**Hand-over after the customer visit: moving exhibition panel stand**

The customer builds lifting drives and wants an eye-catcher for trade fairs: a stand that raises, lowers and shifts a lit sign, with the drives in view from the aisle.

- Lit picture at least 0.5 m wide and 0.85 m high. One person must be able to change it with nothing more than a screwdriver.
- The sign counts as a payload of 17 kg.
- Travel at least 650 mm up and down and 300 mm sideways, at 70 mm/s or more.
- The customer will quote the drive forces on the stand: 1,510 N for the lift and 210 N sideways.
- A running-text display across the top, at least 0.65 m long.
- At most 2.7 m high, 2.1 m wide and 1.3 m deep, the mains cord aside, and no more than 150 kg.
- Supply is 100 V single phase, with 500 W available.
- Indoor halls. Nothing may be fixed to the floor, which can be 15 mm out of level.
- The sign must stay up when power fails. The stop button must work even if the controller has hung.
- The public stands behind a barrier. The operator stands at one side of the stand.

We expect to build two a year. Price matters moderately: the stand has to look finished, but stock parts are welcome wherever they do the job.

We are a small special-machine builder. There is no money for tooling at this number, and our deburring tumbler takes pieces up to 300 mm long.

---

**What has to move, and how hard**

The sign is 17 kg. With hangers, a carriage and a sideways drive I expect about 38 kg on the lift, or 373 N. The quoted 1,510 N is therefore a drive rating, four times the real load. I size the drives for it and the carriage for the sign.

A single mast behind the sign would be the lightest layout, but it puts the lift drive where the sign hides it. Two columns with a carriage between them keep the drives in view. The sideways axis rides on the carriage, so it shifts only the sign.

The width follows from the middle outwards. The sign box is 640 mm wide and moves 200 mm each way, so it reaches 520 mm from the centre. Beside it come the sideways drive, out to 634 mm, and the carriage's side post, from 680 to 710 mm. The columns' inner faces are at 720 mm, which puts the columns 1,520 mm apart.

**Lifting without a shaft across the text**

A belt on a 40 mm pulley needs about 15 N·m a side (755 N × 20 mm) at 33 rpm. That means a reduction near 45:1, and a broken belt drops the carriage. I prefer a screw at each column, hung from its head so that the load pulls it straight.

One motor with a cross shaft would keep two screws in step by itself. The shaft would lie about 2,374 mm up, in front of the text display, which spans 2,300 to 2,445 mm. So each column gets its own motor, and an encoder on each lift jack lets the controller stop both at 1 mm of difference. The price is that synchronism depends on electronics.

A self-locking screw would need no brake, but it is at best 50 % efficient. At 70 mm/s, 755 N is 53 W. Through that screw and a 75 % gear it takes 141 W a motor, or about 430 W of supply for two at 65 % motor efficiency. Lamps and controls take another 210 W, so it breaks the 500 W limit.

I use a 16 × 16 mm ball screw instead. It needs 755 × 0.016 / (2π × 0.9) = 2.1 N·m. A 90 W four-pole motor gives 0.57 N·m at 1,500 rpm, too little directly. A 5:1 worm stage at 75 % gives 2.1 N·m, turns the motor forward into view, and sets the speed: 1,500 / 60 / 5 × 16 = 80 mm/s.

Nothing in that chain holds a load, so each lift motor has a 1 N·m spring-applied brake. The full 1,510 N on one jack asks 1,510 × 0.016 / 2π / 5 = 0.77 N·m, so one brake has torque enough for the whole load.

**One jack, three times**

All three drives share one housing with a bought worm set of 25 mm centres. Two 7201 angular-contact bearings take thrust both ways; each is rated 3.5 kN static against 755 N. The screw's lower end floats in a small ball bearing, so heat cannot load it.

The sideways jack has a 25 W motor: 0.16 × 5 × 0.75 = 0.6 N·m at the screw, or 210 N. It needs no brake on a level axis. Its motor would foul the sign at the end of travel, so the jack stands on a 52 mm seat that leaves 24 mm between them.

**Columns, heads and guides**

Frame and base are 80 × 80 slotted aluminium profile with bought angle brackets. A welded frame would need a jig for two a year. A 40 mm column has only one slot in front, and the rail would fill it. The 80 mm column has two: the inner one takes the rail and the outer one the foot of the lift screw.

The screw stands 42 mm ahead of the column, on a 20 mm head plate 86 mm wide. Bending there is 755 × 42 = 31.7 N·m, or 5.5 MPa. The nut carrier's arm, 30 × 25 mm, is worst at its first screw, 35 mm from the lift screw's axis. Less the screw's hole its section modulus is about 3,050 mm³: 755 × 35 / 3,050 = 8.7 MPa.

Each column has a size 20 profile rail with two blocks 954 mm apart. Even if all 1,510 N acted at the sign's middle, 112 mm ahead of the screws, the pair of blocks at each level would share 177 N. The blocks are rated 17.8 kN, so load does not decide here.

The carriage is 30 × 30 profile, 1,420 × 1,100 mm. Two size 15 rails carry the sign on four angle hangers. Rubber buffers end both axes, and inductive switches trip first: 15 mm early on the lift, about 25 mm sideways.

**The sign as a cupboard**

A 3 mm aluminium lamp tray is the sign's back and stays on the carriage. The front case, of 20 × 20 profile with acrylic panels, swings 90° on two hinges. To change the picture, one person turns two slotted latches, opens the case, removes two thumb screws with their clips, and tilts out diffuser and film. Four 30 W tubes light it.

**Making two a year**

Profiles are sawn, and tapped where an end takes screws. Most brackets, plates and housings are milled, turned or laser-cut from 6061, and most sheet parts are laser-cut from 5052 and folded where they need it. No piece needs a die, but the brake cowl is spun over a former, which is tooling too. Before release a spinner must confirm a stock former that fits, or the cowl must be turned from solid instead. Most small cut parts go through the tumbler. The long screw covers, the header case, the control box and its door do not fit, so their blanks are deburred by hand. The lamp tray is deburred by hand too, as is everything else over 300 mm, such as the mounting plate and the nut strips.

**Power, stop and cables**

The control box sits on the near column with its middle 1,313 mm up, beside the operator. The stop button goes straight to a safety relay, which drops the drives' supply and enables and the brakes' feed without the controller. Freeing the button starts nothing.

Three hanging loops feed the carriage, the sign and the sideways motor. Live and 24 V plugs have different threads, so they cannot be swapped.

**Assembly and service**

Slot nuts go in before a profile's ends are closed. Each column is fitted out lying on the bench, and each lift jack is built there, all but its encoder and the foot of its screw. The jack then goes up with its upper carriage plate, which the brake holds while the carriage is bolted on. The sign hangs on two studs until its screws are in. The jacks are regreased through a nipple every 500 hours.

**Check against the brief**

- Picture: met, about 599 × 959 mm visible; changed by one person with a screwdriver.
- Payload: 17 kg is an estimate, to be weighed.
- Travel: met, 720 mm and about 350 mm between switches.
- Speed: met by calculation, 80 mm/s on both axes.
- Drive forces: not shown yet. The sums give 759 N from each lift jack against 755 N, and 211 N sideways against 210 N, with assumed efficiencies. The makers' efficiencies must be put in and both forces measured. If they fall short, the worm ratio must rise; the speed leaves room for up to 5.7:1. The carriage is not meant to carry 1,510 N hung on the sign.
- Text display: met, 768 mm long. The case's lips cover 3.5 mm of it at top and bottom and cut into the outer dot rows, so text should keep to the inner 14 rows.
- Size: met without the screens, 2,447 mm high, 1,835 mm wide over the stop button, 1,274 mm deep over the toes.
- Mass: I budgeted 120 kg, but frame, lift drives, display, control box, carriage and sign add up to 70 + 18 + 3 + 8 + 20 + 18 = 137 kg. Without screens that is within 150 kg, to be weighed. It leaves 13 kg for screens, on a sum that may itself be some kilos out. Whether they keep to that is open until they are drawn and weighed.
- Supply: 180 W of lift shaft power at 65 % is 277 W; with 210 W for lamps and controls that makes 487 W before the inverters' losses. To be tested for the lift alone at full rating. The losses can easily pass the 13 W left, so this test too needs the sign unplugged. Missed if both axes run at full rating together, which adds about 40 W. Only a load test asks for that rating, as the real sign needs far less, so the sign must be unplugged for it: less its four tubes, 487 + 40 − 120 = 407 W.
- Floor: met, nothing is fixed down and the feet level by 20 mm.
- Holding and stop: met by layout; stopping distance to be tested.
- Drives in view: met, the lift jacks stand on the column heads and the sideways jack beside the sign.
- Price: not costed; the parts list must be priced before release.

The main weakness is tipping. On 280 mm toes the mass centre would lie about 0.3 m behind the front feet. The stand would resist some 400 N·m, so a 200 N forward push at 2 m would tip it. The toes are therefore 410 mm long, with their feet 130 mm further forward: 137 × 9.81 × 0.43 = 578 N·m, or about 290 N at 2 m, to be proved by a pull test. There is no ballast, and the barrier is essential.

Guarding is missed: the carriage has no guards, and the sideways screw is bare beside the sign. Fixed clear screens must keep the operator's hands from both. The 1.3 m of depth allow only 440 mm ahead of the column, less than an arm's reach, so there they must turn in across the front and still let the sign's case open; their size has yet to be worked out.

The model that follows has no screens. I will not release the stand before they are in.

design.py (build123d, millimetres) builds the pieces and their assembly, and ends with product, the parts list, where each made piece names the folder of its shop programs. Its other words: bodies: what moves as one, the first standing still; joins: how the copies of a body hold; joints: a tree, each at 0 in the pose drawn; stops: copies that meet at the end of a range; couples: gears, screws, belts and cables; cables: drawn only; order: each copy with the way it comes from, and how far; show: about six seconds of the product at work; yearly: how many are made in a year; spec: the ratings, loads, sizes and flows of such a product; drives: what moves each axis; tools: tool points with their payload. Part 1 of 5:

FILE: design.py
"""Movable exhibition panel stand: three worm-gear screw jacks lift and shift a lit sign between two columns.

x runs from the toes to the rear, y from the near column to the far one. The sign faces -x.
"""

import math
from collections import defaultdict
from functools import cache
from types import SimpleNamespace as Sizes

from build123d import *


# ---- Standards
PITCH = {3: 0.5, 4: 0.7, 5: 0.8, 6: 1, 8: 1.25}
CORE = {3: 2.5, 4: 3.3, 5: 4.2, 6: 5, 8: 6.8}  # tap drills
CLEAR = {3: 3.4, 4: 4.5, 5: 5.5, 6: 6.6, 8: 9}  # ISO 273 medium
CAP_HEAD = {3: (5.5, 2.5), 4: (7, 3), 5: (8.5, 4), 6: (10, 5), 8: (13, 6)}  # ISO 4762: head, key
BUTTON_HEAD = {3: (5.7, 2), 4: (7.6, 2.5), 5: (9.5, 3), 6: (10.5, 4)}  # ISO 7380: head, key
HEX_NUT = {4: (7, 3.2), 8: (13, 6.8), 12: (18, 6)}  # across flats, height
SUNK_HEAD = Sizes(d=11.2, h=3.1, key=3)  # ISO 10642 M5
SET_SCREW = Sizes(d=4, l=5, key=2)  # ISO 4026
WASHER = Sizes(bore=6.4, d=18, t=1.6)  # ISO 7093 M6: bridges a slot under a screw's head
COUNTERBORE = {6: 11, 8: 15}
LEAD_IN = 0.5
EDGE_BREAK = 0.3  # on cut edges that a hand meets
PILOT_PLAY = 0.04  # off a pilot's diameter
BARB = 0.4  # of the bought parts that snap on
BEARINGS = {6000: Sizes(bore=10, split=15.1, d=26, w=8), 7201: Sizes(bore=12, split=18.4, d=32, w=10), 6800: Sizes(bore=10, split=12.9, d=19, w=5)}
WORM_BEARING, WHEEL_BEARING, TAIL_BEARING = BEARINGS[6000], BEARINGS[7201], BEARINGS[6800]  # each outer ring slides into an H7 seat
JOURNAL_GRIP = 0.01  # on the diameter of a journal that a bearing is pressed on: m5
END_FLOAT = 0.2  # in all, between the end covers and the worm's bearings
SHIM = Sizes(bore=22, d=31.9, t=0.5)  # DIN 988, chosen at assembly to take up the screw's end play
SEAL = Sizes(d=22, w=7)  # DIN 3760
CLINCH = {4: Sizes(d=7.9, hole=5.4), 5: Sizes(d=8.7, hole=6.4)}
CLINCH_H, CLINCH_SHANK = 2, 0.9
STUD = Sizes(d=4, l=10)  # flush-head clinch stud
STANDOFF = {3: 4.2, 4: 7.1}  # hole in the sheet
STANDOFF_L = 8

# ---- Slotted profiles of the 8, 6 and 5 mm families, each with its drop-in nut
P80 = Sizes(side=80, corner=4, slots=(-20, 20), family=8, lip=4.5, wide=20, straight=7, deep=12.2, tap=8, wall=2.2, web=1.8, boss=5.6, cell=5.8,
            nut=Sizes(l=22, end=8, w=13.5, b=6.4, edge=4, neck=7.8, rib=1.2, ball=3.5, out=1.3, grams=13))
P30 = Sizes(side=30, corner=2, slots=(0,), family=6, lip=3, wide=17, straight=5, deep=9.2, tap=6, wall=1.6, cell=3.3,
            nut=Sizes(l=17, end=6, w=10.6, b=5, edge=3.2, neck=5.9, rib=0.9, ball=3, out=1.2, grams=6.5))
P20 = Sizes(side=20, corner=1.5, slots=(0,), family=5, lip=1.8, wide=11.2, straight=3.1, deep=6.3, tap=5, cell=0,
            nut=Sizes(l=11.5, end=4, w=8, b=3.7, edge=2.4, neck=4.8, rib=0.8, ball=2, out=0.8, grams=2.4))
SLOT_PLAY = 0.2
END_TAP = {8: 24, 6: 20, 5: 14}  # thread depth in a profile's core

# ---- Base and columns
SPAN = 1520  # between the columns' centres
FLOOR_GAP = 30
TOE_L, RUNNER_L, STUB_L, COLUMN_L = 410, 700, 80, 2200
BEAM_DROP = 10  # the beam's top under the columns' tops
HALF = P80.side / 2
SLOT = P80.slots[1]
COLUMN_Y = SPAN / 2
FRONT_TIE_L, REAR_TIE_L, BEAM_L = SPAN + P80.side + 2 * STUB_L, SPAN + P80.side, SPAN - P80.side
BASE_Z, DECK_Z = FLOOR_GAP + HALF, FLOOR_GAP + P80.side
TOP_Z = DECK_Z + COLUMN_L
BEAM_Z = TOP_Z - BEAM_DROP - HALF
GUSSET = Sizes(leg=80, w=78, t=5, web=4, reach=56, hole=66)
# A cap's pegs have 0.8 of room in the cores, whose pitch strays by 0.4; only their thin ribs grip, and these crush to suit
END_CAP = Sizes(t=4, edge=1, peg=6, peg_l=10, ribs=6, rib=0.8, grip=0.08)
# A foot's stud goes on into a hole in the profile, so that it levels by 20 mm
FOOT = Sizes(d=40, h=21, stud=40, room=35, hexagon=10, hexagon_h=5, ball=12, rim=3.6, x=(-430, SLOT, 700))

# ---- Guides: ISO 12090 profile rails on nut strips
LIFT_RAIL = Sizes(l=1860, w=20, h=17.5, waist=14.6, screw=5, hole=6, head=9.5, sink=8.5, holes=31, strip=(14, 5),
                  top=30, gap=4.6, block_w=44, block_l=77.5, steel_l=50.5, along=36, across=32, deep=8)
CROSS_RAIL = Sizes(l=900, w=15, h=15, waist=11, screw=4, hole=4.5, head=7.5, sink=5.3, holes=15, strip=(10, 4),
                   top=28, gap=4.3, block_w=34, block_l=61.4, steel_l=39.4, along=26, across=26, deep=6.5)
RAIL_PITCH, STRIP_HOLES = 60, 15
RAIL_Y = COLUMN_Y - SLOT
LIFT_BUFFER = Sizes(d=25, h=20, screw=6, stud=18, plate=2)
CROSS_BUFFER = Sizes(d=15, h=15, screw=4, stud=8, plate=1.5)
STOP = Sizes(l=81, t=27, h=45, z=370, band=2, radius=2, sink=8, thread=10)  # the yellow collars
BUFFER_TOP = STOP.z + STOP.h + LIFT_BUFFER.h
RAIL_Z = BUFFER_TOP + 5
LIFT_DOWN = 720
STRIKER = Sizes(w=20, h=30, l=27, u=-22, gap=2, screws=14, thread=15)  # lands on the buffer, beside the rail and under the guide block

# ---- Carriage
CARRIAGE = Sizes(w=1420, h=1100, z=1150, middle=473)
PLATE_T = 8
PLATE_X = -HALF - LIFT_RAIL.top  # the carriage plates' rear faces
CARRIAGE_X = PLATE_X - PLATE_T - P30.side / 2
CARRIAGE_Y = (CARRIAGE.w - P30.side) / 2
CARRIAGE_Z = CARRIAGE.z + CARRIAGE.h / 2
CARRIAGE_BAR_L, CARRIAGE_POST_L = CARRIAGE.w - 2 * P30.side, CARRIAGE.h - 2 * P30.side
STRIKER_V = -LIFT_RAIL.block_l / 2 - STRIKER.gap - STRIKER.h / 2
LOWER_BLOCK_Z, UPPER_BLOCK_Z = BUFFER_TOP + LIFT_DOWN + STRIKER.h / 2 - STRIKER_V, 2180
# The plates are measured from their guide block's middle, u inward and v up
PLATE_IN, PLATE_CORNER = 60, 4
PLATE_POST_U = RAIL_Y - CARRIAGE_Y
LOWER_PLATE = Sizes(out=33, low=-70, high=30, post=(-20, 20))
UPPER_PLATE = Sizes(out=22, low=-30, high=80, step=30, narrow=11, post=(-15, 20), carrier=(-2, 18))
CARRIER = Sizes(t=25, half=26, out=20, neck=20, arm=63, corner=6, root=5.5, thread=20)
CARRIER_Z = UPPER_BLOCK_Z + UPPER_PLATE.high - CARRIER.t
LIFT_UP = TOP_Z - LIFT_BUFFER.h - CARRIER_Z - CARRIER.t
LOOP_ARM = Sizes(reach=165, h=50, t=4, z=1300, corner=4, screws=30, clip=141)  # holds the grey loop clear of the column

# ---- Screw jack: z is the screw's axis, the worm lies along x
JACK = Sizes(half=35, r=28, h=67, base=12, corner=5, root=6.5, barrel=23, centres=25, worm_z=44, pilot=34, pilot_h=3,
             bolts=[(x, y) for x in (-27, 27) for y in (-20, 36)], bolt_deep=14, thread=10)
JACK_ROOM, JACK_THROAT = 40, 25  # the wheel's chamber, and the bores past the bearings
NIPPLE = Sizes(d=6, l=5.5, af=7, hexagon=3, neck=4.9, head=6.5, bore=2.5, h=10.5, vent_h=8, x=12, z=38, thread=8)  # DIN 71412 A, and a relief vent
# A bought worm set. Its throated wheel touches the ground worm along lines: 160 MPa at the rated force, where the bronze bears 425
GEAR = Sizes(starts=4, teeth=20, lead=20, face=14, rim=18.4, throat=7.6, clearance=0.3, hub=22, land=16.5, cone=1.5, hub_l=28, backlash=0.1)
RATIO = GEAR.teeth / GEAR.starts
WORM = Sizes(d=20.9, root=14.2, groove=1.2, angle=42, thread_l=26, neck=13, shoulder=22, relief=1.2, shaft=10, half=70, end=8, end_l=12)
LOWER_SEAT_Z = JACK.worm_z - GEAR.hub_l / 2 - WHEEL_BEARING.w
UPPER_SEAT_Z = JACK.worm_z + GEAR.hub_l / 2
WHEEL_KEY = Sizes(b=4, l=16, shaft=2.5, hub=1.8)  # DIN 6885
BRAKE_KEY = Sizes(b=2, l=8, shaft=1.2, hub=1)  # DIN 6885
COUPLING_KEYS = {8: Sizes(b=2, l=10, shaft=1.2, hub=1), 12: Sizes(b=4, l=10, shaft=2.5, hub=1.8)}  # DIN 6885, by the shaft's diameter
KEY_INSET = 6.5  # from a shaft's end to the middle of its key
JACK_COVER = Sizes(t=8, boss=36, h=27, room=17, circle=47, edge=2)
END_COVER = Sizes(t=6, pilot=28, pilot_h=2, throat=18, seat=7.5, circle=36)
BELL = Sizes(d=54, bore=45, base=6, flange=10, recess=2.5, window=6, root=3)
LARGE_FLANGE = Sizes(side=90, d=120, circle=104, screw=6, spigot=83, t=8)  # 90 mm motor frame
MEDIUM_FLANGE = Sizes(side=80, d=107, circle=94, screw=5, spigot=73, t=6)  # 80 mm motor frame
SMALL_FLANGE = Sizes(side=70, d=94, circle=82, screw=5, spigot=64, t=6)  # 70 mm frame
BELL_CLIP = Sizes(drop=24, thread=9)  # a cable clip's screw in the large flange's edge
SPIGOT_H = 2
COUPLING = Sizes(d=25, hub=11, gap=12, jaw=11, arm=5, core=13, hole=8.5)
COUPLING_Z = WORM.half - WORM.end_l - JACK.half  # from the barrel's end to the shoulder that the worm's hub seats on
SHAFT_CAP = Sizes(d=14, l=55, start=10)
BALL_SCREW = Sizes(d=16, lead=16, top=82, thread=16, tail=11, nut=32, nut_l=38, flange=53, flange_t=10, flats=38, circle=42,
                   angles=(30, 150, 210, 330))
NUT_BOLTS = [(BALL_SCREW.circle / 2 * math.cos(math.radians(a)), BALL_SCREW.circle / 2 * math.sin(math.radians(a))) for a in BALL_SCREW.angles]
NUT_PLAY = 0.5  # round a ball nut, which is tightened once it has run to the screw's end
TAIL_FLOAT = 1  # under a tail bearing's outer ring

# ---- Motors, brakes and encoders: z leads away from the bell
LIFT_MOTOR = Sizes(flange=LARGE_FLANGE, d=92, l=112, wall=4, shield=12, core=48, bore=46, fin=104, tail=8, tail_l=14,
                   shaft=12, shaft_l=37, bearing=Sizes(d=28, w=8), socket=(17, -1, 70, -1))
CROSS_MOTOR = Sizes(flange=MEDIUM_FLANGE, d=80, l=85, wall=3, shield=10, core=28, bore=36, fin=0, tail=0,
                    shaft=8, shaft_l=32, bearing=Sizes(d=22, w=7), socket=(17, 1, 50, 1))
CROSS_HOOD_L = 68
ENCODER = Sizes(flange=SMALL_FLANGE, d=60, l=57, fin=0, shaft=8, shaft_l=32, socket=(12, -1, 41, 1))
BRAKE = Sizes(d=56, l=29, circle=48, sleeve=5.5, disc=5, plate=3, gap=0.15, hub=14, hub_l=10)
COWL = Sizes(t=1.2, l=62, radius=12, start=88, screw_z=12, play=0.2)
COWL_R = LIFT_MOTOR.fin / 2 + COWL.play + COWL.t

# ---- Column heads
SCREW_X, SCREW_Y = -82, 777  # the lift screws' axes
HEAD = Sizes(t=20, front=38, out=29, corner=4, buffer=(-9, 44))  # from the screw's axis
HEAD_Z = TOP_Z + HEAD.t
SCREW_FOOT = Sizes(top=1488, t=18, front=36, out=21, inner=13, wing=55, wing_x=-6, ear=10, ear_h=45, screws=(11, 35), corner=3, root=4.5,
                   throat=16)
LIFT_SCREW_L = HEAD_Z - SCREW_FOOT.top  # from the jack's base to the tail's shoulder
COVER = Sizes(t=1.5, radius=1.5, z=1885, h=834, notch=22, front=-113, rear=-8, inner=722, screws=810)

# ---- Cross drive
CROSS_X, CROSS_Z = -62, 1862  # the cross screw's axis
SEAT = Sizes(t=52, bolts=24, throat=24, recess=4, sink=37, thread=18)
SUPPORT = Sizes(t=15, h=44, rear=16, corner=4)
POST_FACE = CARRIAGE.middle + P30.side / 2  # the middle uprights' outer faces
CROSS_SCREW_L = 2 * POST_FACE + SEAT.t
NUT_BRACKET = Sizes(t=25, half=27, rear=21, foot=10, foot_l=96, screws=76, corner=6, root=5.5)
CROSS_HALF = 200  # half the stroke
CABLE_PLATE = Sizes(w=180, h=85, t=3, z=1958, corner=4, screws=46, box=110)
HANGER = Sizes(leg=50, t=5, l=64, hole=30, screws=24)  # longer than its guide block
HANGER_Y = CARRIAGE.middle - P30.side / 2 - CROSS_BUFFER.h - CROSS_HALF - HANGER.l / 2
HANGER_Z = CARRIAGE_POST_L / 2 - CROSS_RAIL.top  # the blocks' faces, from the carriage's middle
CROSS_STRIKER = Sizes(w=25, h=15, l=36)  # on a lower hanger: it takes the buffer's whole face, above the guide block
CROSS_BUFFER_Z = CARRIAGE_Z - HANGER_Z + HANGER.t + CROSS_STRIKER.h / 2

# ---- Sign box
SIGN = Sizes(w=640, h=1000, d=150, y=-70, back=-116)
SIGN_W, SIGN_H, SIGN_D = (size - 2 * P20.side for size in (SIGN.w, SIGN.h, SIGN.d))
PANEL = Sizes(t=4, front=2, diffuser=3, graphic=0.5, reach=5.6, play=0.7)  # 20 K lengthen a panel by 0.9 in its frame
GLAZING = Sizes(w=5.1, h=6, groove=5.2, grip=0.1)  # its lips grip the front sheet's edge, and it fills the slot
POSTER_CLIP = Sizes(t=8, h=17, heel=8, nose=8, screw=20, thread=10, play=0.2, corner=1, y=(-200, 200))
THUMB_SCREW = Sizes(d=4, l=12, collar=8, head=16, head_t=3.5, h=9.5)  # DIN 464
TRAY = Sizes(t=3, corner=2, ear=60, ear_h=100, latches=[(281, -380), (281, 380)], gland=(0, 330), earth=(0, 50))
SIGN_HINGE = Sizes(l=20, w=110, t=5, knuckle=9, pin=4, holes=[(25, 0), (45, 0)])
HANGING_STUD = Sizes(d=5, l=6, head=9, head_h=4, key=2.5, screw=4, thread=8, neck=3, neck_l=2)  # a shoulder screw
KEYHOLE = Sizes(eye=10, slot=5.5, drop=10)
TUBE = Sizes(d=26, l=895, pin=2.4, pin_l=7, pins=12.7, y=(-171, -57, 57, 171), height=40)  # T8, G13
HOLDER = Sizes(w=26, t=9, foot=24, foot_t=4, screw=17)
BALLAST = Sizes(l=280, w=30, h=28, ear=12, ear_t=1, screws=268, y=(-114, 114))
CUBE_WALL = {20: 2.4, 30: 5}

# ---- Header
HEADER = Sizes(l=800, d=90, h=145, t=2, radius=2, lip=12, window=3, play=0.4, end_play=0.7, gland=(72, 740))
HEADER_END = Sizes(foot=28, hole=18, tab_w=40, tab_l=20, screws=20, screw_z=12)
MATRIX = Sizes(block=64, t=8, count=12, rows=2, gap=0.4, board=1.6, driver=(200, 80, 30), posts=(700, 90), boss=8, boss_h=13, stud=6)
PILLAR = Sizes(af=7, l=60, screw=4, thread=10)

# ---- Control box: u to the rear, v up, z out from the column
BOX = Sizes(w=350, h=300, d=99, t=3, radius=4, seam=0.3, x=10, z=1313, lip=18, lip_l=60, screws=246, door=26)  # sheet
BOX_GLANDS = Sizes(floor=(-102, 100), floor_z=80, power=(148, -5), signal=(110, -5), earth=(-16, 44))
GASKET = Sizes(t=3, gap=2, leg=2, leg_h=6, inset=0.3)  # sponge, squeezed from t to gap
VENTS = Sizes(l=40, w=4, pitch=10, count=8, z=45, high=100)  # in the rear wall
LOCK = Sizes(at=(-143, -7), d=19, flats=16, head=23, head_h=2.5, plug=13, nut=22, nut_h=3, play=0.2,
             cam=25, cam_w=24, cam_t=3, land=4, ramp=2, square=7, thread=10)
DOOR_GRIP, LATCH_GRIP = BOX.door + BOX.t, TRAY.t + P20.side  # from the sheet's face to the cam's, which draws the door or the sign's case shut
CONTROLS = Sizes(hole=22.3, barrel=22, bezel=29.5, start=(-58, -7), stop=(-6, -7), up=(60, -7), down=(112, -7), lamp=(-6, 63), mode=(60, 63), depth=28)
HINGE = Sizes(l=40, w=40, t=5, knuckle=9, pin=4, across=12.5, along=25, v=(-90, 90))
HINGE.holes = [(HINGE.across, side * HINGE.along / 2) for side in (-1, 1)]
GLAND = Sizes(names=("Cable gland", "Gland nut"), d=16, hole=16.2, bore=10.2, af=19, h=23, thread=8, nut=22, nut_h=5)
LARGE_GLAND = Sizes(names=("Large gland", "Large gland nut"), d=25, hole=25.2, bore=17.2, af=30, h=30, thread=10, nut=32, nut_h=6)
CHASSIS = Sizes(w=334, h=280, t=2, corner=4, screws=(312, 262), lip_notch=(12, 66), gland_notch=(90, 44))
CHASSIS_Z = STANDOFF_L + CHASSIS.t
# Drives and supply stand in the upper row, with 40 mm of air over them; 25 mm or more lie free before every terminal
DRIVER = Sizes(w=68, h=108, d=80, ear=10, ear_t=3, screws=118, u=(-98, -28, 42), v=48)
LOWER_ROW, UPPER_ROW = -76, 62
DIN = Sizes(l=90, w=35, h=7.5, crown=27, t=1, screws=50, at=[(-122, LOWER_ROW), (30, LOWER_ROW), (122, LOWER_ROW), (122, UPPER_ROW)])  # EN 60715
MODULES = {"Breaker": Sizes(u=-146, v=LOWER_ROW, w=40, h=72, d=57), "Contactor": Sizes(u=-101, v=LOWER_ROW, w=45, h=48, d=49),
           "Terminal row": Sizes(u=30, v=LOWER_ROW, w=78, h=68, d=56), "Controller": Sizes(u=113, v=LOWER_ROW, w=70, h=90, d=60),
           "Safety relay": Sizes(u=158, v=LOWER_ROW, w=18, h=90, d=63), "Power supply": Sizes(u=122, v=UPPER_ROW, w=70, h=90, d=55)}
BOARD = Sizes(w=56, h=72, t=1.6, at=(-44, LOWER_ROW), screws=(46, 62), hole=3.2, corner=2,
              channels=(-9.5, 9.5), terminals=30.5, pair=4.5)  # a channel for each brake
EARTH = Sizes(chassis=(26, -132), box=(87, 8), door=(130, -70), column_z=(1400, 2110), beam_y=700, carriage_z=2070,
              eye=8, t=0.8, l=21, sleeve=4.5, washer=12, washer_t=1)

# ---- Switches and cable fittings
# Each switch faces a plate 4 mm away and slides in its slot to be set. An axis stops within 10 mm, on the brakes or under power.
SWITCH = Sizes(l=54, w=34, t=12, screws=24, slot=(19, 46), spacer=4, spacer_l=20, early=15)
CROSS_SWITCH_Z = {-1: 2185, 1: 2050}  # near and far; the far one stands below the lamp tray's hinge ear, so that it senses the tray's edge
LIFT_SWITCH_Z = (LOWER_BLOCK_Z + LOWER_PLATE.high + LIFT_UP - SWITCH.early, UPPER_BLOCK_Z + UPPER_PLATE.low - LIFT_DOWN + SWITCH.early)
JUNCTION = Sizes(l=100, w=70, h=40, lid=6, ear=14, ear_t=4, screws=116)  # on the carriage
POWER_BOX = Sizes(l=120, w=80, h=50, lid=8, ear=14, ear_t=4, screws=136, y=-520)  # on the beam
SIGNAL_BOX = Sizes(l=170, w=30, h=20, screws=156, z=2215,  # on each column; its sockets' threads and places
                   sockets={"top switch": (8, -37), "bottom switch": (8, -57), "encoder": (12, -12), "link": (12, 14), "header": (12, 36), "trunk": (16, 60)})
SIGNAL_SOCKETS = {"near": SIGNAL_BOX.sockets, "far": {duty: found for duty, found in SIGNAL_BOX.sockets.items() if duty not in ("header", "trunk")}}
# Each duty has a thread of its own, so that no live plug fits a 24 V socket: piece, rating, grams
PLUGS = {8: ("Switch plug", "3 poles, 30 V 3 A", 6), 12: ("Signal plug", "8 poles, screened, 30 V 2 A", 20),
         16: ("Signal trunk plug", "14 poles, screened, 60 V 3 A", 40), 17: ("Lead plug", "6 poles and earth, screened, 630 V 14 A", 50),
         20: ("Sign plug", "2 poles and earth, 250 V 10 A", 30), 23: ("Loop plug", "8 poles and earth, 250 V 8 A", 80),
         25: ("Power trunk plug", "16 poles and earth, screened, 400 V 8 A", 110)}
SOCKET = Sizes(h=10, thread=7, ring=1.5, collar=3)
THICK_CABLE, THIN_CABLE, SIGNAL_CABLE, SWITCH_CABLE = 13, 8, 6, 4  # each lies in clips of its own size
SMALL_CLIP, LARGE_CLIP = Sizes(w=10, t=1.2, end=5, hole=4.4, screw="M4x10"), Sizes(w=12, t=1.4, end=6, hole=5.3, screw="M5x12")
CLIP = Sizes(ear=8, power_z=(1500, 1750, 2000), signal_z=(1500, 1800), post_z=(1420, 1700), cross_z=(1560, 1585), bar_y=(-430, -40),
             switch_y=(-380, -130, 130, 380), motor_y=(-330, 110, 550), link_y=(-630, -210, 210, 630))
PLUG = Sizes(w=26, l=26, relief=20, blade=17.5, blades=12.7, at=(520, -1013))

X, Y, Z = Vector(1, 0, 0), Vector(0, 1, 0), Vector(0, 0, 1)
UP = (Align.CENTER, Align.CENTER, Align.MIN)
DOWN = (Align.CENTER, Align.CENTER, Align.MAX)


def at(origin, z_dir=Z, x_dir=None):
    """A place with its z, and if it matters its x, along the given ways."""
    z_dir = Vector(z_dir)
    return Plane(origin=origin, z_dir=z_dir, x_dir=x_dir or (Y if abs(z_dir.X) > 0.9 else X)).location


def diagonals(circle):
    """Four holes on a bolt circle, at 45 degrees."""
    half = round(circle / 2 * math.sin(math.radians(45)), 2)
    return [(x, y) for x in (-half, half) for y in (-half, half)]


def grid(across, along):
    return [(x * across / 2, y * along / 2) for x in (-1, 1) for y in (-1, 1)]


def drilled(d, depth):
    """A hole down from each current location."""
    Cylinder(d / 2, depth, align=DOWN, mode=Mode.SUBTRACT)


def tapped(d, depth):
    """A blind thread, with its core hole three pitches deeper."""
    drilled(d, depth)
    drilled(CORE[d], depth + 3 * PITCH[d])


def seated(d, depth):
    """A bore with a lead-in chamfer."""
    drilled(d, depth)
    Cone(d / 2, d / 2 + LEAD_IN, LEAD_IN, align=DOWN, mode=Mode.SUBTRACT)


def turned(profile):
    """A solid of revolution about z through (radius, z) corners."""
    with BuildPart() as part:
        with BuildSketch(Plane.XZ):
            Polygon(*profile, align=None)
        revolve(axis=Axis.Z)
    return part.part


def near(shape, *points):
    """The corners of a sketch at those points."""
    return [v for v in shape.vertices() if any(math.dist((v.X, v.Y), p) < 0.01 for p in points)]


def bent(corners, t, radius):
    """The section of a bent sheet, from the corners of its outside, which turns to the left."""
    with BuildSketch() as section:
        with BuildLine():
            FilletPolyline(*corners, radius=radius + t)
            offset(amount=t, side=Side.LEFT)
        make_face()
    return section.sketch


def cut_edges(sheet, t):
    """The edges of a folded sheet's outline on both its sides, which are broken by hand; the short ones in its reliefs are left out"""
    sides = [face for face in sheet.faces() if 2 * face.area > t * face.outer_wire().length]
    edges = [edge for face in sides for edge in face.outer_wire().edges()]
    return [edge for edge in edges if edges.count(edge) == 1 and edge.length > 5 * t]


# ======== Profiles
@cache
def profile_section(side):
    p = {80: P80, 30: P30, 20: P20}[side]
    half, mouth = side / 2, (p.family + SLOT_PLAY) / 2
    floor = p.wide / 2 - (p.deep - p.straight)
    flank = [(mouth, half), (mouth, half - p.lip), (p.wide / 2, half - p.lip), (p.wide / 2, half - p.straight), (floor, half - p.deep)]
    with BuildSketch() as section:
        RectangleRounded(side, side, p.corner)
        with PolarLocations(0, 4):
            for slot in p.slots:
                Polygon(*[(slot - u, v) for u, v in flank], *[(slot + u, v) for u, v in reversed(flank)], align=None, mode=Mode.SUBTRACT)
        with Locations(*[(u, v) for u in p.slots for v in p.slots]):
            Circle(CORE[p.tap] / 2, mode=Mode.SUBTRACT)
        if p.cell:
            between = side - 2 * p.wall - p.cell
            with GridLocations(between, between, 2, 2):
                RectangleRounded(p.cell, p.cell, p.corner / 2.5, mode=Mode.SUBTRACT)
        if p is P80:  # the hollow between the four corner clusters
            arm, boss = SLOT - p.wide / 2 - p.web, SLOT - p.boss
            knee = half - p.straight - p.web / 2
            eighth = [(arm, half - p.wall), (arm, knee), (boss, knee - (boss - arm)), (boss, SLOT - p.boss / 2.5)]
            quarter = [(v, u) for u, v in eighth] + eighth[::-1]
            Polygon(*[Vector(u, v).rotate(Axis.Z, a) for a in (0, 90, 180, 270) for u, v in quarter], align=None, mode=Mode.SUBTRACT)
    return section.sketch


def bar(p, length, tap_start=False, tap_end=False, across=(), feet=()):
    """A length of profile along z, with its cores tapped, M6 clearance holes along y, and room for the feet's studs at (x, z) in its +y face."""
    with BuildPart() as part:
        extrude(profile_section(p.side), amount=length)
        for wanted, z, way in ((tap_start, 0, -Z), (tap_end, length, Z)):
            if wanted:
                with Locations(*[at((u, v, z), way) for u in p.slots for v in p.slots]):
                    drilled(p.tap, END_TAP[p.tap])
        for z in across:
            with Locations(at((0, p.side / 2, z), Y)):
                drilled(CLEAR[6], p.side)
        for x, z in feet:
            with Locations(at((x, p.side / 2, z), Y)):
                drilled(CLEAR[8], FOOT.room)
    return part.part


CARRIAGE_BAR_HOLES = [CARRIAGE_BAR_L / 2 + side * CARRIAGE.middle for side in (-1, 1)]
MIDDLE_POST_HOLES = [CROSS_Z - CARRIAGE.z - P30.side + side * SEAT.bolts / 2 for side in (-1, 1)]
TIE_FEET = [(FOOT.x[1], FRONT_TIE_L / 2 + side * COLUMN_Y) for side in (-1, 1)]
TOE_FEET, RUNNER_FEET = ([(slot, abs(x) - HALF) for slot in P80.slots] for x in FOOT.x[::2])  # in both slots, to serve either side


def make_front_tie():
    return bar(P80, FRONT_TIE_L, feet=TIE_FEET)


def make_rear_tie():
    return bar(P80, REAR_TIE_L)


def make_runner():
    return bar(P80, RUNNER_L, feet=RUNNER_FEET)


def make_toe():
    return bar(P80, TOE_L, feet=TOE_FEET)


def make_column():
    return bar(P80, COLUMN_L, tap_end=True)


def make_top_beam():
    return bar(P80, BEAM_L)


def make_carriage_bar():
    return bar(P30, CARRIAGE_BAR_L, True, True, CARRIAGE_BAR_HOLES)


def make_carriage_post():
    return bar(P30, CARRIAGE_POST_L, True, True)


def make_middle_post():
    return bar(P30, CARRIAGE_POST_L, True, True, MIDDLE_POST_HOLES)


def make_sign_post():
    return bar(P20, SIGN_H, True, True)


def make_sign_bar():
    return bar(P20, SIGN_W, True, True)


def make_sign_strut():
    return bar(P20, SIGN_D, True, True)


def rail_holes(count):
    return [(k - (count - 1) / 2) * RAIL_PITCH for k in range(count)]


def nut_strip(rail):
    """A tapped flat that lies under the slot's lips; its top is z = 0"""
    with BuildPart() as strip:
        Box(STRIP_HOLES * RAIL_PITCH, *rail.strip, align=DOWN)
        with GridLocations(RAIL_PITCH, 1, STRIP_HOLES, 1):
            drilled(rail.screw, rail.strip[1])
    return strip.part


def make_lift_nut_strip():
    return nut_strip(LIFT_RAIL)


def make_cross_nut_strip():
    return nut_strip(CROSS_RAIL)


# ======== Stops, heads and covers of the columns
STOP_BUFFER = at((0, STOP.h / 2, STOP.t / 2), Y)
STOP_ENDS = [at((side * STOP.l / 2, 0, STOP.t / 2), X * side) for side in (-1, 1)]


def make_stop_block():
    """Its back is z = 0 and y points up."""
    with BuildPart() as block:
        Box(STOP.l, STOP.h, STOP.t, align=UP)
        with Locations(*[(u, 0, STOP.t) for u in P80.slots]):
            drilled(CLEAR[8], STOP.t)
            drilled(COUNTERBORE[8], STOP.sink)
        with Locations(STOP_BUFFER):
            tapped(LIFT_BUFFER.screw, LIFT_BUFFER.stud + 2)
        with Locations(*STOP_ENDS):
            tapped(5, STOP.thread)
    return block.part


BAND_HALF, BAND_DEEP = STOP.l / 2 + STOP.band, STOP.l + STOP.band


def make_stop_band():
    """Wraps the column from behind; in the stop block's coordinates."""
    with BuildPart() as band:
        with BuildSketch(Plane.XZ):
            add(bent([(-BAND_HALF, STOP.t), (-BAND_HALF, -BAND_DEEP), (BAND_HALF, -BAND_DEEP), (BAND_HALF, STOP.t)], STOP.band, STOP.radius))
        extrude(amount=STOP.h / 2, both=True)
        with Locations(at((BAND_HALF, 0, STOP.t / 2), X)):
            drilled(CLEAR[5], 2 * BAND_HALF)
    return band.part


HEAD_REAR, HEAD_IN = HALF - SCREW_X, SCREW_Y - COLUMN_Y + HALF
HEAD_SCREWS = [(u - SCREW_X, SCREW_Y - COLUMN_Y + v) for u in P80.slots for v in P80.slots]


def make_head_plate():
    """About the screw's axis, y inward; turned over, it serves the far column."""
    with BuildPart() as plate:
        with BuildSketch():
            with Locations(((HEAD_REAR - HEAD.front) / 2, (HEAD_IN - HEAD.out) / 2)):
                RectangleRounded(HEAD_REAR + HEAD.front, HEAD_IN + HEAD.out, HEAD.corner)
        extrude(amount=HEAD.t / 2, both=True)
        with Locations(at((0, 0, HEAD.t / 2)), at((0, 0, -HEAD.t / 2), -Z)):
            seated(JACK.pilot, HEAD.t)
        for points, d in ((HEAD_SCREWS, CLEAR[8]), (JACK.bolts, CLEAR[6]), ([HEAD.buffer], LIFT_BUFFER.screw)):
            with Locations(*[(x, y, HEAD.t / 2) for x, y in points]):
                drilled(d, HEAD.t)
    return plate.part


FOOT_REAR = -HALF - SCREW_X
FOOT_SCREW_Y = SCREW_Y - COLUMN_Y - SLOT


def screw_foot_plan(hand):
    f = SCREW_FOOT
    corners = [(-f.front, -f.out), (FOOT_REAR, -f.out), (FOOT_REAR, f.inner), (f.wing_x, f.inner), (f.wing_x, f.wing), (-f.front, f.wing)]
    corners = [(x, hand * y) for x, y in corners]
    with BuildSketch() as plan:
        Polygon(*corners[::hand], align=None)
        fillet(near(plan, corners[0], corners[4], corners[5]), f.corner)
        fillet(near(plan, corners[3]), f.root)
    return plan.sketch


def screw_foot(hand):
    """Holds the lift screw's lower bearing and closes the cover; its top is z = 0."""
    f = SCREW_FOOT
    with BuildPart() as foot:
        extrude(screw_foot_plan(hand), amount=-f.t)
        with Locations((FOOT_REAR - f.ear / 2, hand * (f.inner - f.out) / 2, -f.t)):  # the ear on the column
            Box(f.ear, f.inner + f.out, f.ear_h, align=DOWN)
        seated(TAIL_BEARING.d, TAIL_BEARING.w + TAIL_FLOAT)
        drilled(f.throat, f.t)
        with Locations(*[at((FOOT_REAR, hand * FOOT_SCREW_Y, -f.t - z), X) for z in f.screws]):
            drilled(CLEAR[6], f.ear)
    return foot.part


def make_near_screw_foot():
    return screw_foot(1)


def make_far_screw_foot():
    return screw_foot(-1)


COVER_SIDE, COVER_FRONT = COVER.rear - COVER.front + COVER.t, COLUMN_Y + HALF + COVER.t - COVER.inner
COVER_SCREW_X = -SLOT - COVER.front + COVER.t
COVER_NOTCH_X = COVER.radius + 2 * COVER.t


def screw_cover(hand):
    """Its outer corner is the z axis: the side leg lies along x, the front leg along y. The notch clears the screw foot."""
    with BuildPart() as cover:
        extrude(bent([(0, COVER_FRONT), (0, 0), (COVER_SIDE, 0)], COVER.t, COVER.radius), amount=COVER.h / 2, both=True)
        with Locations((COVER_NOTCH_X, 0, -hand * (COVER.h - COVER.notch) / 2)):
            Box(2 * COVER_NOTCH_X, COVER_FRONT, COVER.notch, align=(Align.MAX, Align.MIN, Align.CENTER), mode=Mode.SUBTRACT)
        with Locations(*[at((COVER_SCREW_X, COVER.t, side * COVER.screws / 2), Y) for side in (-1, 1)]):
            drilled(CLEAR[6], COVER.t)
        chamfer(cut_edges(cover, COVER.t), EDGE_BREAK)
    return cover.part


def make_near_screw_cover():
    return screw_cover(1)


def make_far_screw_cover():
    return screw_cover(-1)


# ======== Screw jack
def jack_plan():
    """The round body and the worm's barrel, from above."""
    low = JACK.centres - JACK.barrel
    with BuildSketch() as plan:
        Circle(JACK.r)
        with Locations((0, JACK.centres)):
            Rectangle(2 * JACK.half, 2 * JACK.barrel)
        fillet([v for v in plan.vertices() if abs(v.Y - low) < 0.01 and abs(v.X) < JACK.half - 1], JACK.root)
    return plan.sketch


def jack_base():
    """The foot flange, with round outer corners."""
    with BuildSketch() as plan:
        with Locations((0, -JACK.r)):
            Rectangle(2 * JACK.half, JACK.r + JACK.centres + JACK.barrel, align=(Align.CENTER, Align.MIN))
        fillet(plan.vertices().group_by(Axis.Y)[0], JACK.corner)
    return plan.sketch


def jack_end(side):
    """The middle of one of the barrel's end faces: z outward, y along the screw."""
    return at((side * JACK.half, JACK.centres, JACK.worm_z), X * side, Y * side)


GREASE_PORTS = [at((side * NIPPLE.x, JACK.centres + JACK.barrel, NIPPLE.z), Y) for side in (-1, 1)]  # one on each side of the mesh


def make_jack_housing():
    with BuildPart() as housing:
        extrude(jack_plan(), amount=JACK.h)
        extrude(jack_base(), amount=JACK.base)
        with BuildSketch(Plane.YZ):  # the barrel's round back
            with Locations((JACK.centres, JACK.worm_z)):
                Rectangle(JACK.barrel, JACK.barrel, align=Align.MIN)
                Circle(JACK.barrel, mode=Mode.SUBTRACT)
        extrude(amount=JACK.half, both=True, mode=Mode.SUBTRACT)
        pilot = (JACK.pilot - PILOT_PLAY) / 2
        add(turned([(0, 0), (0, -JACK.pilot_h), (pilot - LEAD_IN, -JACK.pilot_h), (pilot, LEAD_IN - JACK.pilot_h), (pilot, 0)]))
        with Locations((0, 0, JACK.h)):
            seated(JACK_ROOM, JACK.h - LOWER_SEAT_Z - WHEEL_BEARING.w)
            drilled(JACK_THROAT, JACK.h + JACK.pilot_h)
            with Locations(*diagonals(JACK_COVER.circle)):
                tapped(4, JACK.thread - 1)
        with Locations((0, 0, LOWER_SEAT_Z + WHEEL_BEARING.w)):
            seated(WHEEL_BEARING.d, WHEEL_BEARING.w)
        with Locations(jack_end(-1), jack_end(1)):
            seated(WORM_BEARING.d, JACK.half)
            with Locations(*diagonals(END_COVER.circle)):
                tapped(4, JACK.thread)
        with Locations(*[at((x, y, 0), -Z) for x, y in JACK.bolts]):
            tapped(6, JACK.bolt_deep)
        with Locations(*GREASE_PORTS):
            drilled(NIPPLE.d, NIPPLE.thread)
            drilled(CORE[NIPPLE.d], JACK.barrel)
    return housing.part


def jack_cover_profile():
    c, e = JACK_COVER, LEAD_IN
    low, seat, spigot = UPPER_SEAT_Z - JACK.h, WHEEL_BEARING.d / 2, (JACK_ROOM - PILOT_PLAY) / 2
    shoulder = low + WHEEL_BEARING.w + SHIM.t
    return [(0, c.room), (JACK_THROAT / 2, c.room), (JACK_THROAT / 2, shoulder), (seat, shoulder), (seat, low + e), (seat + e, low),
            (spigot - e, low), (spigot, low + e), (spigot, 0), (JACK.r, 0), (JACK.r, c.t - e), (JACK.r - e, c.t), (c.boss / 2, c.t),
            (c.boss / 2, c.h - c.edge), (c.boss / 2 - c.edge, c.h), (0, c.h)]


def make_jack_cover():
    """Carries the screw's upper bearing and caps its nuts; it seats on z = 0."""
    with BuildPart() as cover:
        add(turned(jack_cover_profile()))
        with Locations(*[(x, y, JACK_COVER.t) for x, y in diagonals(JACK_COVER.circle)]):
            drilled(CLEAR[4], JACK_COVER.t)
    return cover.part


END_SPIGOT = JACK.half - WORM.shoulder - WORM_BEARING.w - END_FLOAT / 2
END_TOP = END_COVER.t + END_COVER.pilot_h


def end_cover_profile():
    c, e = END_COVER, LEAD_IN
    spigot, pilot, seat = (WORM_BEARING.d - PILOT_PLAY) / 2, (c.pilot - PILOT_PLAY) / 2, SEAL.d / 2
    return [(c.throat / 2, -END_SPIGOT), (spigot - e, -END_SPIGOT), (spigot, e - END_SPIGOT), (spigot, 0), (JACK.barrel, 0), (JACK.barrel, c.t),
            (pilot, c.t), (pilot, END_TOP - e), (pilot - e, END_TOP), (seat + e, END_TOP), (seat, END_TOP - e), (seat, END_TOP - c.seat),
            (c.throat / 2, END_TOP - c.seat)]


def make_end_cover():
    """Holds a worm bearing's outer ring and the lip seal, and centres a bell."""
    with BuildPart() as cover:
        add(turned(end_cover_profile()))
        with Locations(*[(x, y, END_COVER.t) for x, y in diagonals(END_COVER.circle)]):
            drilled(CLEAR[4], END_COVER.t)
    return cover.part


BELL_WINDOWS = [COUPLING_Z - END_COVER.t + COUPLING.hub / 2 + k * (COUPLING.hub + COUPLING.gap) for k in range(2)]


def bell_length(m):
    """A motor's or encoder's shaft ends flush with its hub."""
    return COUPLING_Z - END_COVER.t + COUPLING.hub + COUPLING.gap + m.shaft_l


def bell_profile(m):
    b, e, top, pilot, rim, recess = BELL, LEAD_IN, bell_length(m), END_COVER.pilot / 2, m.flange.d / 2, m.flange.spigot / 2
    return [(pilot, e), (pilot + e, 0), (b.d / 2 - e, 0), (b.d / 2, e), (b.d / 2, top - b.flange - b.root), (b.d / 2 + b.root, top - b.flange),
            (rim, top - b.flange), (rim, top), (recess + e, top), (recess, top - e), (recess, top - b.recess),
            (b.bore / 2, top - b.recess), (b.bore / 2, b.base), (pilot, b.base)]


def bell(m):
    """Joins a motor or an encoder to the jack, round the coupling."""
    flange, top = m.flange, bell_length(m)
    with BuildPart() as part:
        add(turned(bell_profile(m)))
        Box(flange.side, flange.side, top, align=UP, mode=Mode.INTERSECT)
        with Locations(*[(x, y, BELL.base) for x, y in diagonals(END_COVER.circle)]):
            drilled(CLEAR[4], BELL.base)
        with Locations(*[(x, y, top) for x, y in diagonals(flange.circle)]):
            drilled(flange.screw, BELL.flange)
        with Locations(*[at((0, BELL.d / 2, z), Y) for z in BELL_WINDOWS]):  # for checking the hubs' set screws
            drilled(BELL.window, BELL.d / 4)
    return part.part


BELL_CLIP_SCREW = at((-LARGE_FLANGE.side / 2, -BELL_CLIP.drop, bell_length(LIFT_MOTOR) - BELL.flange / 2), -X, Y)


def make_large_bell():
    with BuildPart() as part:
        add(bell(LIFT_MOTOR))
        with Locations(BELL_CLIP_SCREW):
            tapped(4, BELL_CLIP.thread)
    return part.part


def make_motor_bell():
    return bell(CROSS_MOTOR)


def make_encoder_bell():
    return bell(ENCODER)


def make_brake_cowl():
    """A spun cup; its closed end's inside is z = 0 and it opens toward +z."""
    r, c = COWL_R, COWL
    with BuildPart() as cowl:
        with BuildSketch(Plane.XZ):
            add(bent([(0, -c.t), (r, -c.t), (r, c.l - c.t)], c.t, c.radius))
        revolve(axis=Axis.Z)
        with Locations(at((r, 0, c.l - c.t - c.screw_z), X)):
            drilled(CLEAR[4], 2 * r)
    return cowl.part


# ======== Carriage
BLOCK_SCREWS = grid(LIFT_RAIL.across, LIFT_RAIL.along)
CARRIER_SCREWS = [(u, UPPER_PLATE.high - CARRIER.t / 2) for u in UPPER_PLATE.carrier]
STRIKER_HOLES = [(0, side * STRIKER.screws / 2) for side in (-1, 1)]
STRIKER_SCREWS = [(STRIKER.u, STRIKER_V + v) for _, v in STRIKER_HOLES]


def lower_plate_outline():
    p = LOWER_PLATE
    with BuildSketch() as outline:
        with Locations(((PLATE_IN - p.out) / 2, (p.low + p.high) / 2)):
            RectangleRounded(PLATE_IN + p.out, p.high - p.low, PLATE_CORNER)
    return outline.sketch


def upper_plate_outline():
    p = UPPER_PLATE
    with BuildSketch() as outline:
        Polygon((-p.out, p.low), (PLATE_IN, p.low), (PLATE_IN, p.high), (-p.narrow, p.high), (-p.narrow, p.step), (-p.out, p.step), align=None)
        fillet(outline.vertices(), PLATE_CORNER)
    return outline.sketch


def carriage_plate(outline, sizes, screws, d):
    """Joins a guide block to the carriage's post; turned over, it serves the other side."""
    with BuildPart() as plate:
        extrude(outline, amount=PLATE_T / 2, both=True)
        with Locations(*BLOCK_SCREWS, *[(PLATE_POST_U, v) for v in sizes.post]):
            Hole(CLEAR[5] / 2)
        with Locations(*screws):
            Hole(CLEAR[d] / 2)
    return plate.part


def make_lower_plate():
    return carriage_plate(lower_plate_outline(), LOWER_PLATE, STRIKER_SCREWS, 6)


def make_upper_plate():
    return carriage_plate(upper_plate_outline(), UPPER_PLATE, CARRIER_SCREWS, 8)


def make_striker():
    """A piece of flat bar; its end z = 0 lies on the lower plate"""
    with BuildPart() as striker:
        Box(STRIKER.w, STRIKER.h, STRIKER.l, align=DOWN)
        with Locations(*STRIKER_HOLES):
            tapped(6, STRIKER.thread)
    return striker.part


LOOP_ARM_POST = [(0, side * LOOP_ARM.screws / 2) for side in (-1, 1)]


def make_loop_arm():
    """Its origin lies on the carriage post's slot"""
    a = LOOP_ARM
    with BuildPart() as arm:
        with BuildSketch():
            with Locations(((a.reach - P30.side / 2) / 2, 0)):
                RectangleRounded(a.reach + P30.side / 2, a.h, a.corner)
            for points, d in ((LOOP_ARM_POST, CLEAR[5]), ([(a.clip, 0)], CLINCH[4].hole)):
                with Locations(*points):
                    Circle(d / 2, mode=Mode.SUBTRACT)
        extrude(amount=a.t)
    return arm.part


CARRIER_FACE = PLATE_X - PLATE_T - SCREW_X
CARRIER_HOLES = [SCREW_Y - RAIL_Y + u for u in UPPER_PLATE.carrier]


def nut_carrier_plan():
    c = CARRIER
    corners = [(-c.half, -c.out), (c.half, -c.out), (c.half, c.neck), (CARRIER_FACE, c.neck), (CARRIER_FACE, c.arm), (-c.half, c.arm)]
    with BuildSketch() as plan:
        Polygon(*corners, align=None)
        fillet(near(plan, *corners[:3], corners[5]), c.corner)
        fillet(near(plan, corners[3]), c.root)
    return plan.sketch


def make_nut_carrier():
    """Rests on the lift nut's flange and carries the upper plate"""
    with BuildPart() as carrier:
        extrude(nut_carrier_plan(), amount=CARRIER.t / 2, both=True)
        with Locations(at((0, 0, CARRIER.t / 2)), at((0, 0, -CARRIER.t / 2), -Z)):
            seated(BALL_SCREW.nut + NUT_PLAY, CARRIER.t)
        with Locations(*NUT_BOLTS):
            Hole(4 / 2)
        with Locations(*[at((CARRIER_FACE, y, 0), X) for y in CARRIER_HOLES]):
            tapped(8, CARRIER.thread)
    return carrier.part


SEAT_POST = CROSS_X - CARRIAGE_X  # from the cross screw forward to the middle uprights' slots
SEAT_SCREWS = [(side * SEAT.bolts / 2, SEAT_POST) for side in (-1, 1)]


def make_jack_seat():
    """Between the near middle upright and the cross jack, in the jack's coordinates."""
    with BuildPart() as seat:
        extrude(jack_base(), amount=-SEAT.t)
        seated(JACK.pilot, SEAT.recess)
        drilled(SEAT.throat, SEAT.t)
        with Locations(*[at((x, y, -SEAT.t), -Z) for x, y in JACK.bolts]):
            drilled(CLEAR[6], SEAT.t)
            drilled(COUNTERBORE[6], SEAT.sink)
        with Locations(*[at((x, y, -SEAT.t), -Z) for x, y in SEAT_SCREWS]):
            tapped(6, SEAT.thread)
    return seat.part


def screw_support_outline():
    front = SEAT_POST + P30.side / 2
    with BuildSketch() as outline:
        with Locations((0, (front - SUPPORT.rear) / 2)):
            RectangleRounded(SUPPORT.h, front + SUPPORT.rear, SUPPORT.corner)
    return outline.sketch


def make_screw_support():
    """Holds the cross screw's tail bearing on the far middle upright"""
    with BuildPart() as support:
        extrude(screw_support_outline(), amount=-SUPPORT.t)
        seated(TAIL_BEARING.d, TAIL_BEARING.w + TAIL_FLOAT)
        drilled(SCREW_FOOT.throat, SUPPORT.t)
        with Locations(*SEAT_SCREWS):
            drilled(6, SUPPORT.t)
    return support.part


NUT_REACH = CROSS_X - SIGN.back


def nut_bracket_plan():
    b, heel = NUT_BRACKET, NUT_REACH - NUT_BRACKET.foot
    right = [(b.half, -b.rear), (b.half, heel), (b.foot_l / 2, heel), (b.foot_l / 2, NUT_REACH)]
    with BuildSketch() as plan:
        Polygon(*right, *[(-x, y) for x, y in reversed(right)], align=None)
        fillet(near(plan, (b.half, -b.rear), (-b.half, -b.rear)), b.corner)
        fillet(near(plan, (b.half, heel), (-b.half, heel)), b.root)
    return plan.sketch


def make_nut_bracket():
    """Joins the cross nut to the sign's back"""
    b = NUT_BRACKET
    with BuildPart() as bracket:
        extrude(nut_bracket_plan(), amount=-b.t)
        seated(BALL_SCREW.nut + NUT_PLAY, b.t)
        with Locations(*NUT_BOLTS):
            drilled(4, b.t)
        with Locations(*[at((side * b.screws / 2, NUT_REACH, -b.t / 2), Y) for side in (-1, 1)]):
            drilled(CLEAR[5], b.foot)
    return bracket.part


HANGER_BLOCK = [(CARRIAGE_X - SIGN.back + u, w) for u, w in grid(CROSS_RAIL.across, CROSS_RAIL.along)]
HANGER_STUD = at((0, HANGER.hole, 0), -X)


def make_hanger():
    """An angle along z: the leg along x sits on a guide block, the leg along y on the sign's back"""
    h = HANGER
    with BuildPart() as hanger:
        with BuildSketch():
            Rectangle(h.leg, h.t, align=Align.MIN)
            Rectangle(h.t, h.leg, align=Align.MIN)
        extrude(amount=h.l / 2, both=True)
        with Locations(*[at((u, h.t, w), Y) for u, w in HANGER_BLOCK]):
            drilled(CLEAR[4], h.t)
        with Locations(*[at((h.t, h.hole, side * h.screws / 2), X) for side in (-1, 1)]):
            drilled(CLEAR[5], h.t)
        with Locations(HANGER_STUD):
            drilled(HANGING_STUD.screw, h.t)
    return hanger.part


CROSS_STRIKER_W = (HANGER.l - CROSS_STRIKER.w) / 2  # from the hanger's middle; its face is flush with the hanger's end
CROSS_STRIKER_HOLES = [at((CROSS_RAIL.along / 2 - CROSS_STRIKER_W, CROSS_STRIKER.h / 2, side * CROSS_RAIL.across / 2), Y) for side in (-1, 1)]


def make_cross_striker():
    """A piece of flat bar under a hanger's two outer screws; its face is at +x"""
    with BuildPart() as striker:
        Box(CROSS_STRIKER.w, CROSS_STRIKER.h, CROSS_STRIKER.l)
        with Locations(*CROSS_STRIKER_HOLES):
            drilled(CLEAR[4], CROSS_STRIKER.h)
    return striker.part


CABLE_PLATE_POST = [(0, side * CABLE_PLATE.screws / 2) for side in (-1, 1)]
CABLE_PLATE_BOX = [(CABLE_PLATE.box - P30.side / 2 + side * JUNCTION.screws / 2, 0) for side in (-1, 1)]


def make_cable_plate():
    """Carries the carriage's junction box; its origin lies on the upright's slot."""
    p = CABLE_PLATE
    with BuildPart() as plate:
        with BuildSketch():
            with Locations((p.w / 2 - P30.side / 2, 0)):
                RectangleRounded(p.w, p.h, p.corner)
        extrude(amount=p.t)
        with Locations(*CABLE_PLATE_POST):
            Hole(CLEAR[5] / 2)
        with Locations(*CABLE_PLATE_BOX):
            Hole(CLINCH[5].hole / 2)
    return plate.part


def make_switch_spacer():
    """Sets a lift switch clear of the passing guide block"""
    with BuildPart() as spacer:
        with BuildSketch():
            RectangleRounded(SWITCH.spacer_l, SWITCH.w, 2)
            with GridLocations(1, SWITCH.screws, 1, 2):
                Circle(CLEAR[4] / 2, mode=Mode.SUBTRACT)
        extrude(amount=SWITCH.spacer)
    return spacer.part

# ======== Sign box
def panel(wide, high, t, reach=PANEL.reach):
    """A sheet that fills an opening of the sign's frame and reaches into its slots, notched at the corner cubes."""
    with BuildPart() as sheet:
        with BuildSketch():
            Rectangle(wide + 2 * reach, high - 2 * PANEL.play)
            Rectangle(wide - 2 * PANEL.play, high + 2 * reach)
        extrude(amount=t / 2, both=True)
    return sheet.part


def make_front_sheet():
    return panel(SIGN_W, SIGN_H, PANEL.front, GLAZING.groove - PANEL.play)


def loose_sheet(t):
    """Stands in the frame's opening behind the front sheet, and tilts out of the opened case once the upper clips are off."""
    with BuildPart() as sheet:
        Box(SIGN_W - 2 * PANEL.play, SIGN_H - 2 * PANEL.play, t)
    return sheet.part


def make_graphic_sheet():
    return loose_sheet(PANEL.graphic)


def make_diffuser():
    return loose_sheet(PANEL.diffuser)


POSTER_CLIP_SCREW = at((0, 0, 0), -Y)
POSTER_CLIPS = [(POSTER_CLIP.screw - (SIGN.d - P20.side) / 2, y) for y in POSTER_CLIP.y]  # from an end panel's middle


def make_poster_clip():
    """Stands on an end panel at y = 0; its nose reaches over the front bar to the diffuser"""
    c = POSTER_CLIP
    tip = PANEL.front / 2 + PANEL.graphic + PANEL.diffuser + c.play - c.screw
    with BuildPart() as clip:
        with BuildSketch() as outline:
            Polygon((-c.heel, 0), (c.heel, 0), (c.heel, c.h), (tip, c.h), (tip, c.h - c.nose), (-c.heel, c.h - c.nose), align=None)
            fillet(outline.vertices(), c.corner)
        extrude(amount=c.t / 2, both=True)
        with Locations(POSTER_CLIP_SCREW):
            tapped(THUMB_SCREW.d, c.thread)
    return clip.part


def make_side_panel():
    return panel(SIGN_D, SIGN_H, PANEL.t)


def make_end_panel():
    with BuildPart() as sheet:
        add(panel(SIGN_D, SIGN_W, PANEL.t))
        with Locations(*POSTER_CLIPS):
            Hole(CLEAR[THUMB_SCREW.d] / 2)
    return sheet.part


def lock_hole():
    """A double D, which keeps a lock's or latch's barrel from turning."""
    with BuildSketch() as hole:
        Circle((LOCK.d + LOCK.play) / 2)
        Rectangle(2 * LOCK.d, LOCK.flats + LOCK.play, mode=Mode.INTERSECT)
    return hole.sketch


TRAY_KEYHOLES = [(side * HANGER_Y, HANGER_Z - HANGER.hole) for side in (-1, 1)]  # where the studs come to rest
TRAY_HANGERS = [(a * HANGER_Y + b * HANGER.screws / 2, c * (HANGER_Z - HANGER.hole)) for a in (-1, 1) for b in (-1, 1) for c in (-1, 1)]
TRAY_HINGES = [(-SIGN.w / 2 - SIGN_HINGE.t - x, side * (SIGN.h - P20.side) / 2) for x, _ in SIGN_HINGE.holes for side in (-1, 1)]
TRAY_BRACKET = [(0, CROSS_Z - CARRIAGE_Z + side * NUT_BRACKET.screws / 2) for side in (-1, 1)]
TRAY_HOLDERS = [(u, side * (TUBE.l / 2 + HOLDER.screw)) for side in (-1, 1) for u in TUBE.y]
TRAY_BALLASTS = [(u, side * BALLAST.screws / 2) for u in BALLAST.y for side in (-1, 1)]
TRAY_THREADS = TRAY_HOLDERS + TRAY_BALLASTS


def make_lamp_tray():
    """The sign's back and reflector, with two ears for the case's hinges: its outside is z = 0, y points up"""
    side, top, ear = SIGN.w / 2, SIGN.h / 2, SIGN.h / 2 - TRAY.ear_h
    upper, latch_hole = [(side, top), (-side - TRAY.ear, top), (-side - TRAY.ear, ear), (-side, ear)], lock_hole()
    with BuildPart() as tray:
        with BuildSketch() as outline:
            Polygon(*upper, *[(u, -v) for u, v in reversed(upper)], align=None)
            fillet(outline.vertices(), TRAY.corner)
            with Locations(*TRAY.latches):
                add(latch_hole, mode=Mode.SUBTRACT)
            with Locations(*TRAY_KEYHOLES):
                with Locations((0, -KEYHOLE.drop)):
                    Circle(KEYHOLE.eye / 2, mode=Mode.SUBTRACT)
                with Locations((0, -KEYHOLE.drop / 2)):
                    SlotOverall(KEYHOLE.drop + HANGING_STUD.d, KEYHOLE.slot, rotation=90, mode=Mode.SUBTRACT)
            for points, d in ((TRAY_HANGERS + TRAY_BRACKET + TRAY_HINGES, CLINCH[5].hole), (TRAY_THREADS, CLINCH[4].hole),
                              ([TRAY.gland], GLAND.hole), ([TRAY.earth], STUD.d)):
                with Locations(*points):
                    Circle(d / 2, mode=Mode.SUBTRACT)
        extrude(amount=TRAY.t)
    return tray.part


# ======== Header
HEADER_BEND = HEADER.radius + HEADER.t
HEADER_INSIDE = (HEADER.l - 2 * HEADER.end_play, HEADER.h - 2 * HEADER_BEND)
WINDOW_X = HEADER.t + HEADER.window - HEADER.d / 2  # its inner face
MATRIX_X = WINDOW_X + HEADER.play + MATRIX.t  # the board's front
HEADER_GLAND = at((HEADER.d / 2, *HEADER.gland), X)
HEADER_PILLARS = [at((HEADER.d / 2, HEADER.h / 2 + y, HEADER.l / 2 + z), X) for z, y in grid(*MATRIX.posts)]
HEADER_SCREWS = [at((x, HEADER.h, HEADER.l / 2 + z), Y) for x, z in grid(HEADER_END.screws, HEADER.l - 2 * HEADER_END.screw_z)]
TAB_TOP = HEADER.h - HEADER.t
TAB_ROOT = TAB_TOP - HEADER_BEND - HEADER.t
TAB_NUTS = [at((side * HEADER_END.screws / 2, TAB_TOP - HEADER.t, -HEADER_END.screw_z), -Y) for side in (-1, 1)]


def make_header_case():
    """A folded channel that opens to -x; its two lips frame the window."""
    h, half = HEADER, HEADER.d / 2
    section = bent([(-half, h.lip), (-half, 0), (half, 0), (half, h.h), (-half, h.h), (-half, h.h - h.lip)], h.t, h.radius)
    with BuildPart() as case:
        extrude(section, amount=h.l, dir=Z)
        for spots, d in (([HEADER_GLAND], GLAND.hole), (HEADER_PILLARS + HEADER_SCREWS, CLEAR[4])):
            with Locations(*spots):
                drilled(d, h.t)
        chamfer(cut_edges(case, h.t), EDGE_BREAK)
    return case.part


def make_header_end():
    """Closes the case on z = 0; its foot stands on the beam, and its tab lies under the case's roof."""
    h, e = HEADER, HEADER_END
    with BuildPart() as end:
        with BuildSketch(Plane.ZY):
            add(bent([(0, h.h), (0, 0), (e.foot, 0)], h.t, h.radius))
        extrude(amount=h.d / 2, both=True)
        with Locations(at((0, TAB_ROOT, 0), Y)):  # reliefs beside the tab
            Box(e.tab_w + 2 * h.t, 2 * h.t, h.h, align=UP, mode=Mode.SUBTRACT)
        with BuildSketch(Plane.ZY):
            add(bent([(h.t, TAB_ROOT), (h.t, TAB_TOP), (-e.tab_l, TAB_TOP)], h.t, h.radius))
        extrude(amount=e.tab_w / 2, both=True)
        with Locations(*TAB_NUTS):
            drilled(CLINCH[4].hole, h.t)
        with Locations(*[at((x, h.t, e.hole), Y) for x in P80.slots]):
            drilled(CLEAR[5], h.t)
    return end.part


def make_header_window():
    with BuildPart() as window:
        Box(*HEADER_INSIDE, HEADER.window, align=UP)
    return window.part


# ======== Control box
BOX_BEND = BOX.radius + BOX.t
BOX_SCREWS = [(u - BOX.x, side * BOX.screws / 2) for u in P80.slots for side in (-1, 1)]
EARTH_GLAND = at((BOX.w / 2, *BOX_GLANDS.earth), X)
CHASSIS_SCREWS = grid(*CHASSIS.screws)
BOX_HOLES = [(BOX_SCREWS, CLEAR[6]), ([BOX_GLANDS.power], LARGE_GLAND.hole), ([BOX_GLANDS.signal], GLAND.hole), (CHASSIS_SCREWS, STANDOFF[4]),
             ([EARTH.box], STUD.d)]
HINGE_SCREWS = [v + side * HINGE.along / 2 for v in HINGE.v for side in (-1, 1)]
BUTTONS = [CONTROLS.start, CONTROLS.stop, CONTROLS.up, CONTROLS.down, CONTROLS.lamp, CONTROLS.mode]


def pan(deep):
    """A sheet on z = 0 with its four edges bent up; above the bends they close the corners."""
    with BuildPart() as part:
        Box(BOX.w - 2 * BOX_BEND, BOX.h - 2 * BOX_BEND, BOX.t, align=UP)
        for inward, across, along in ((X, BOX.w, BOX.h), (-X, BOX.w, BOX.h), (Y, BOX.h, BOX.w), (-Y, BOX.h, BOX.w)):
            with BuildSketch(Plane(origin=inward * -across / 2, x_dir=inward, z_dir=inward.cross(Z))):
                add(bent([(0, deep), (0, 0), (2 * BOX_BEND, 0)], BOX.t, BOX.radius))
            extrude(amount=along / 2 - BOX_BEND, both=True)
            with Locations(at(inward * -across / 2 + Z * BOX_BEND, Z, inward)):
                Box(BOX.t, along - 2 * (BOX.t + BOX.seam), deep - BOX_BEND, align=(Align.MIN, Align.CENTER, Align.MIN))
    return part.part


def pan_edges(sheet):
    """A pan's cut edges, but for those that lie shut in its corner seams."""
    seams = grid(BOX.w - 2 * BOX.t, BOX.h - 2 * BOX.t)
    return [edge for edge in cut_edges(sheet, BOX.t) if all(math.dist((edge.center().X, edge.center().Y), seam) > 2 * BOX.seam for seam in seams)]
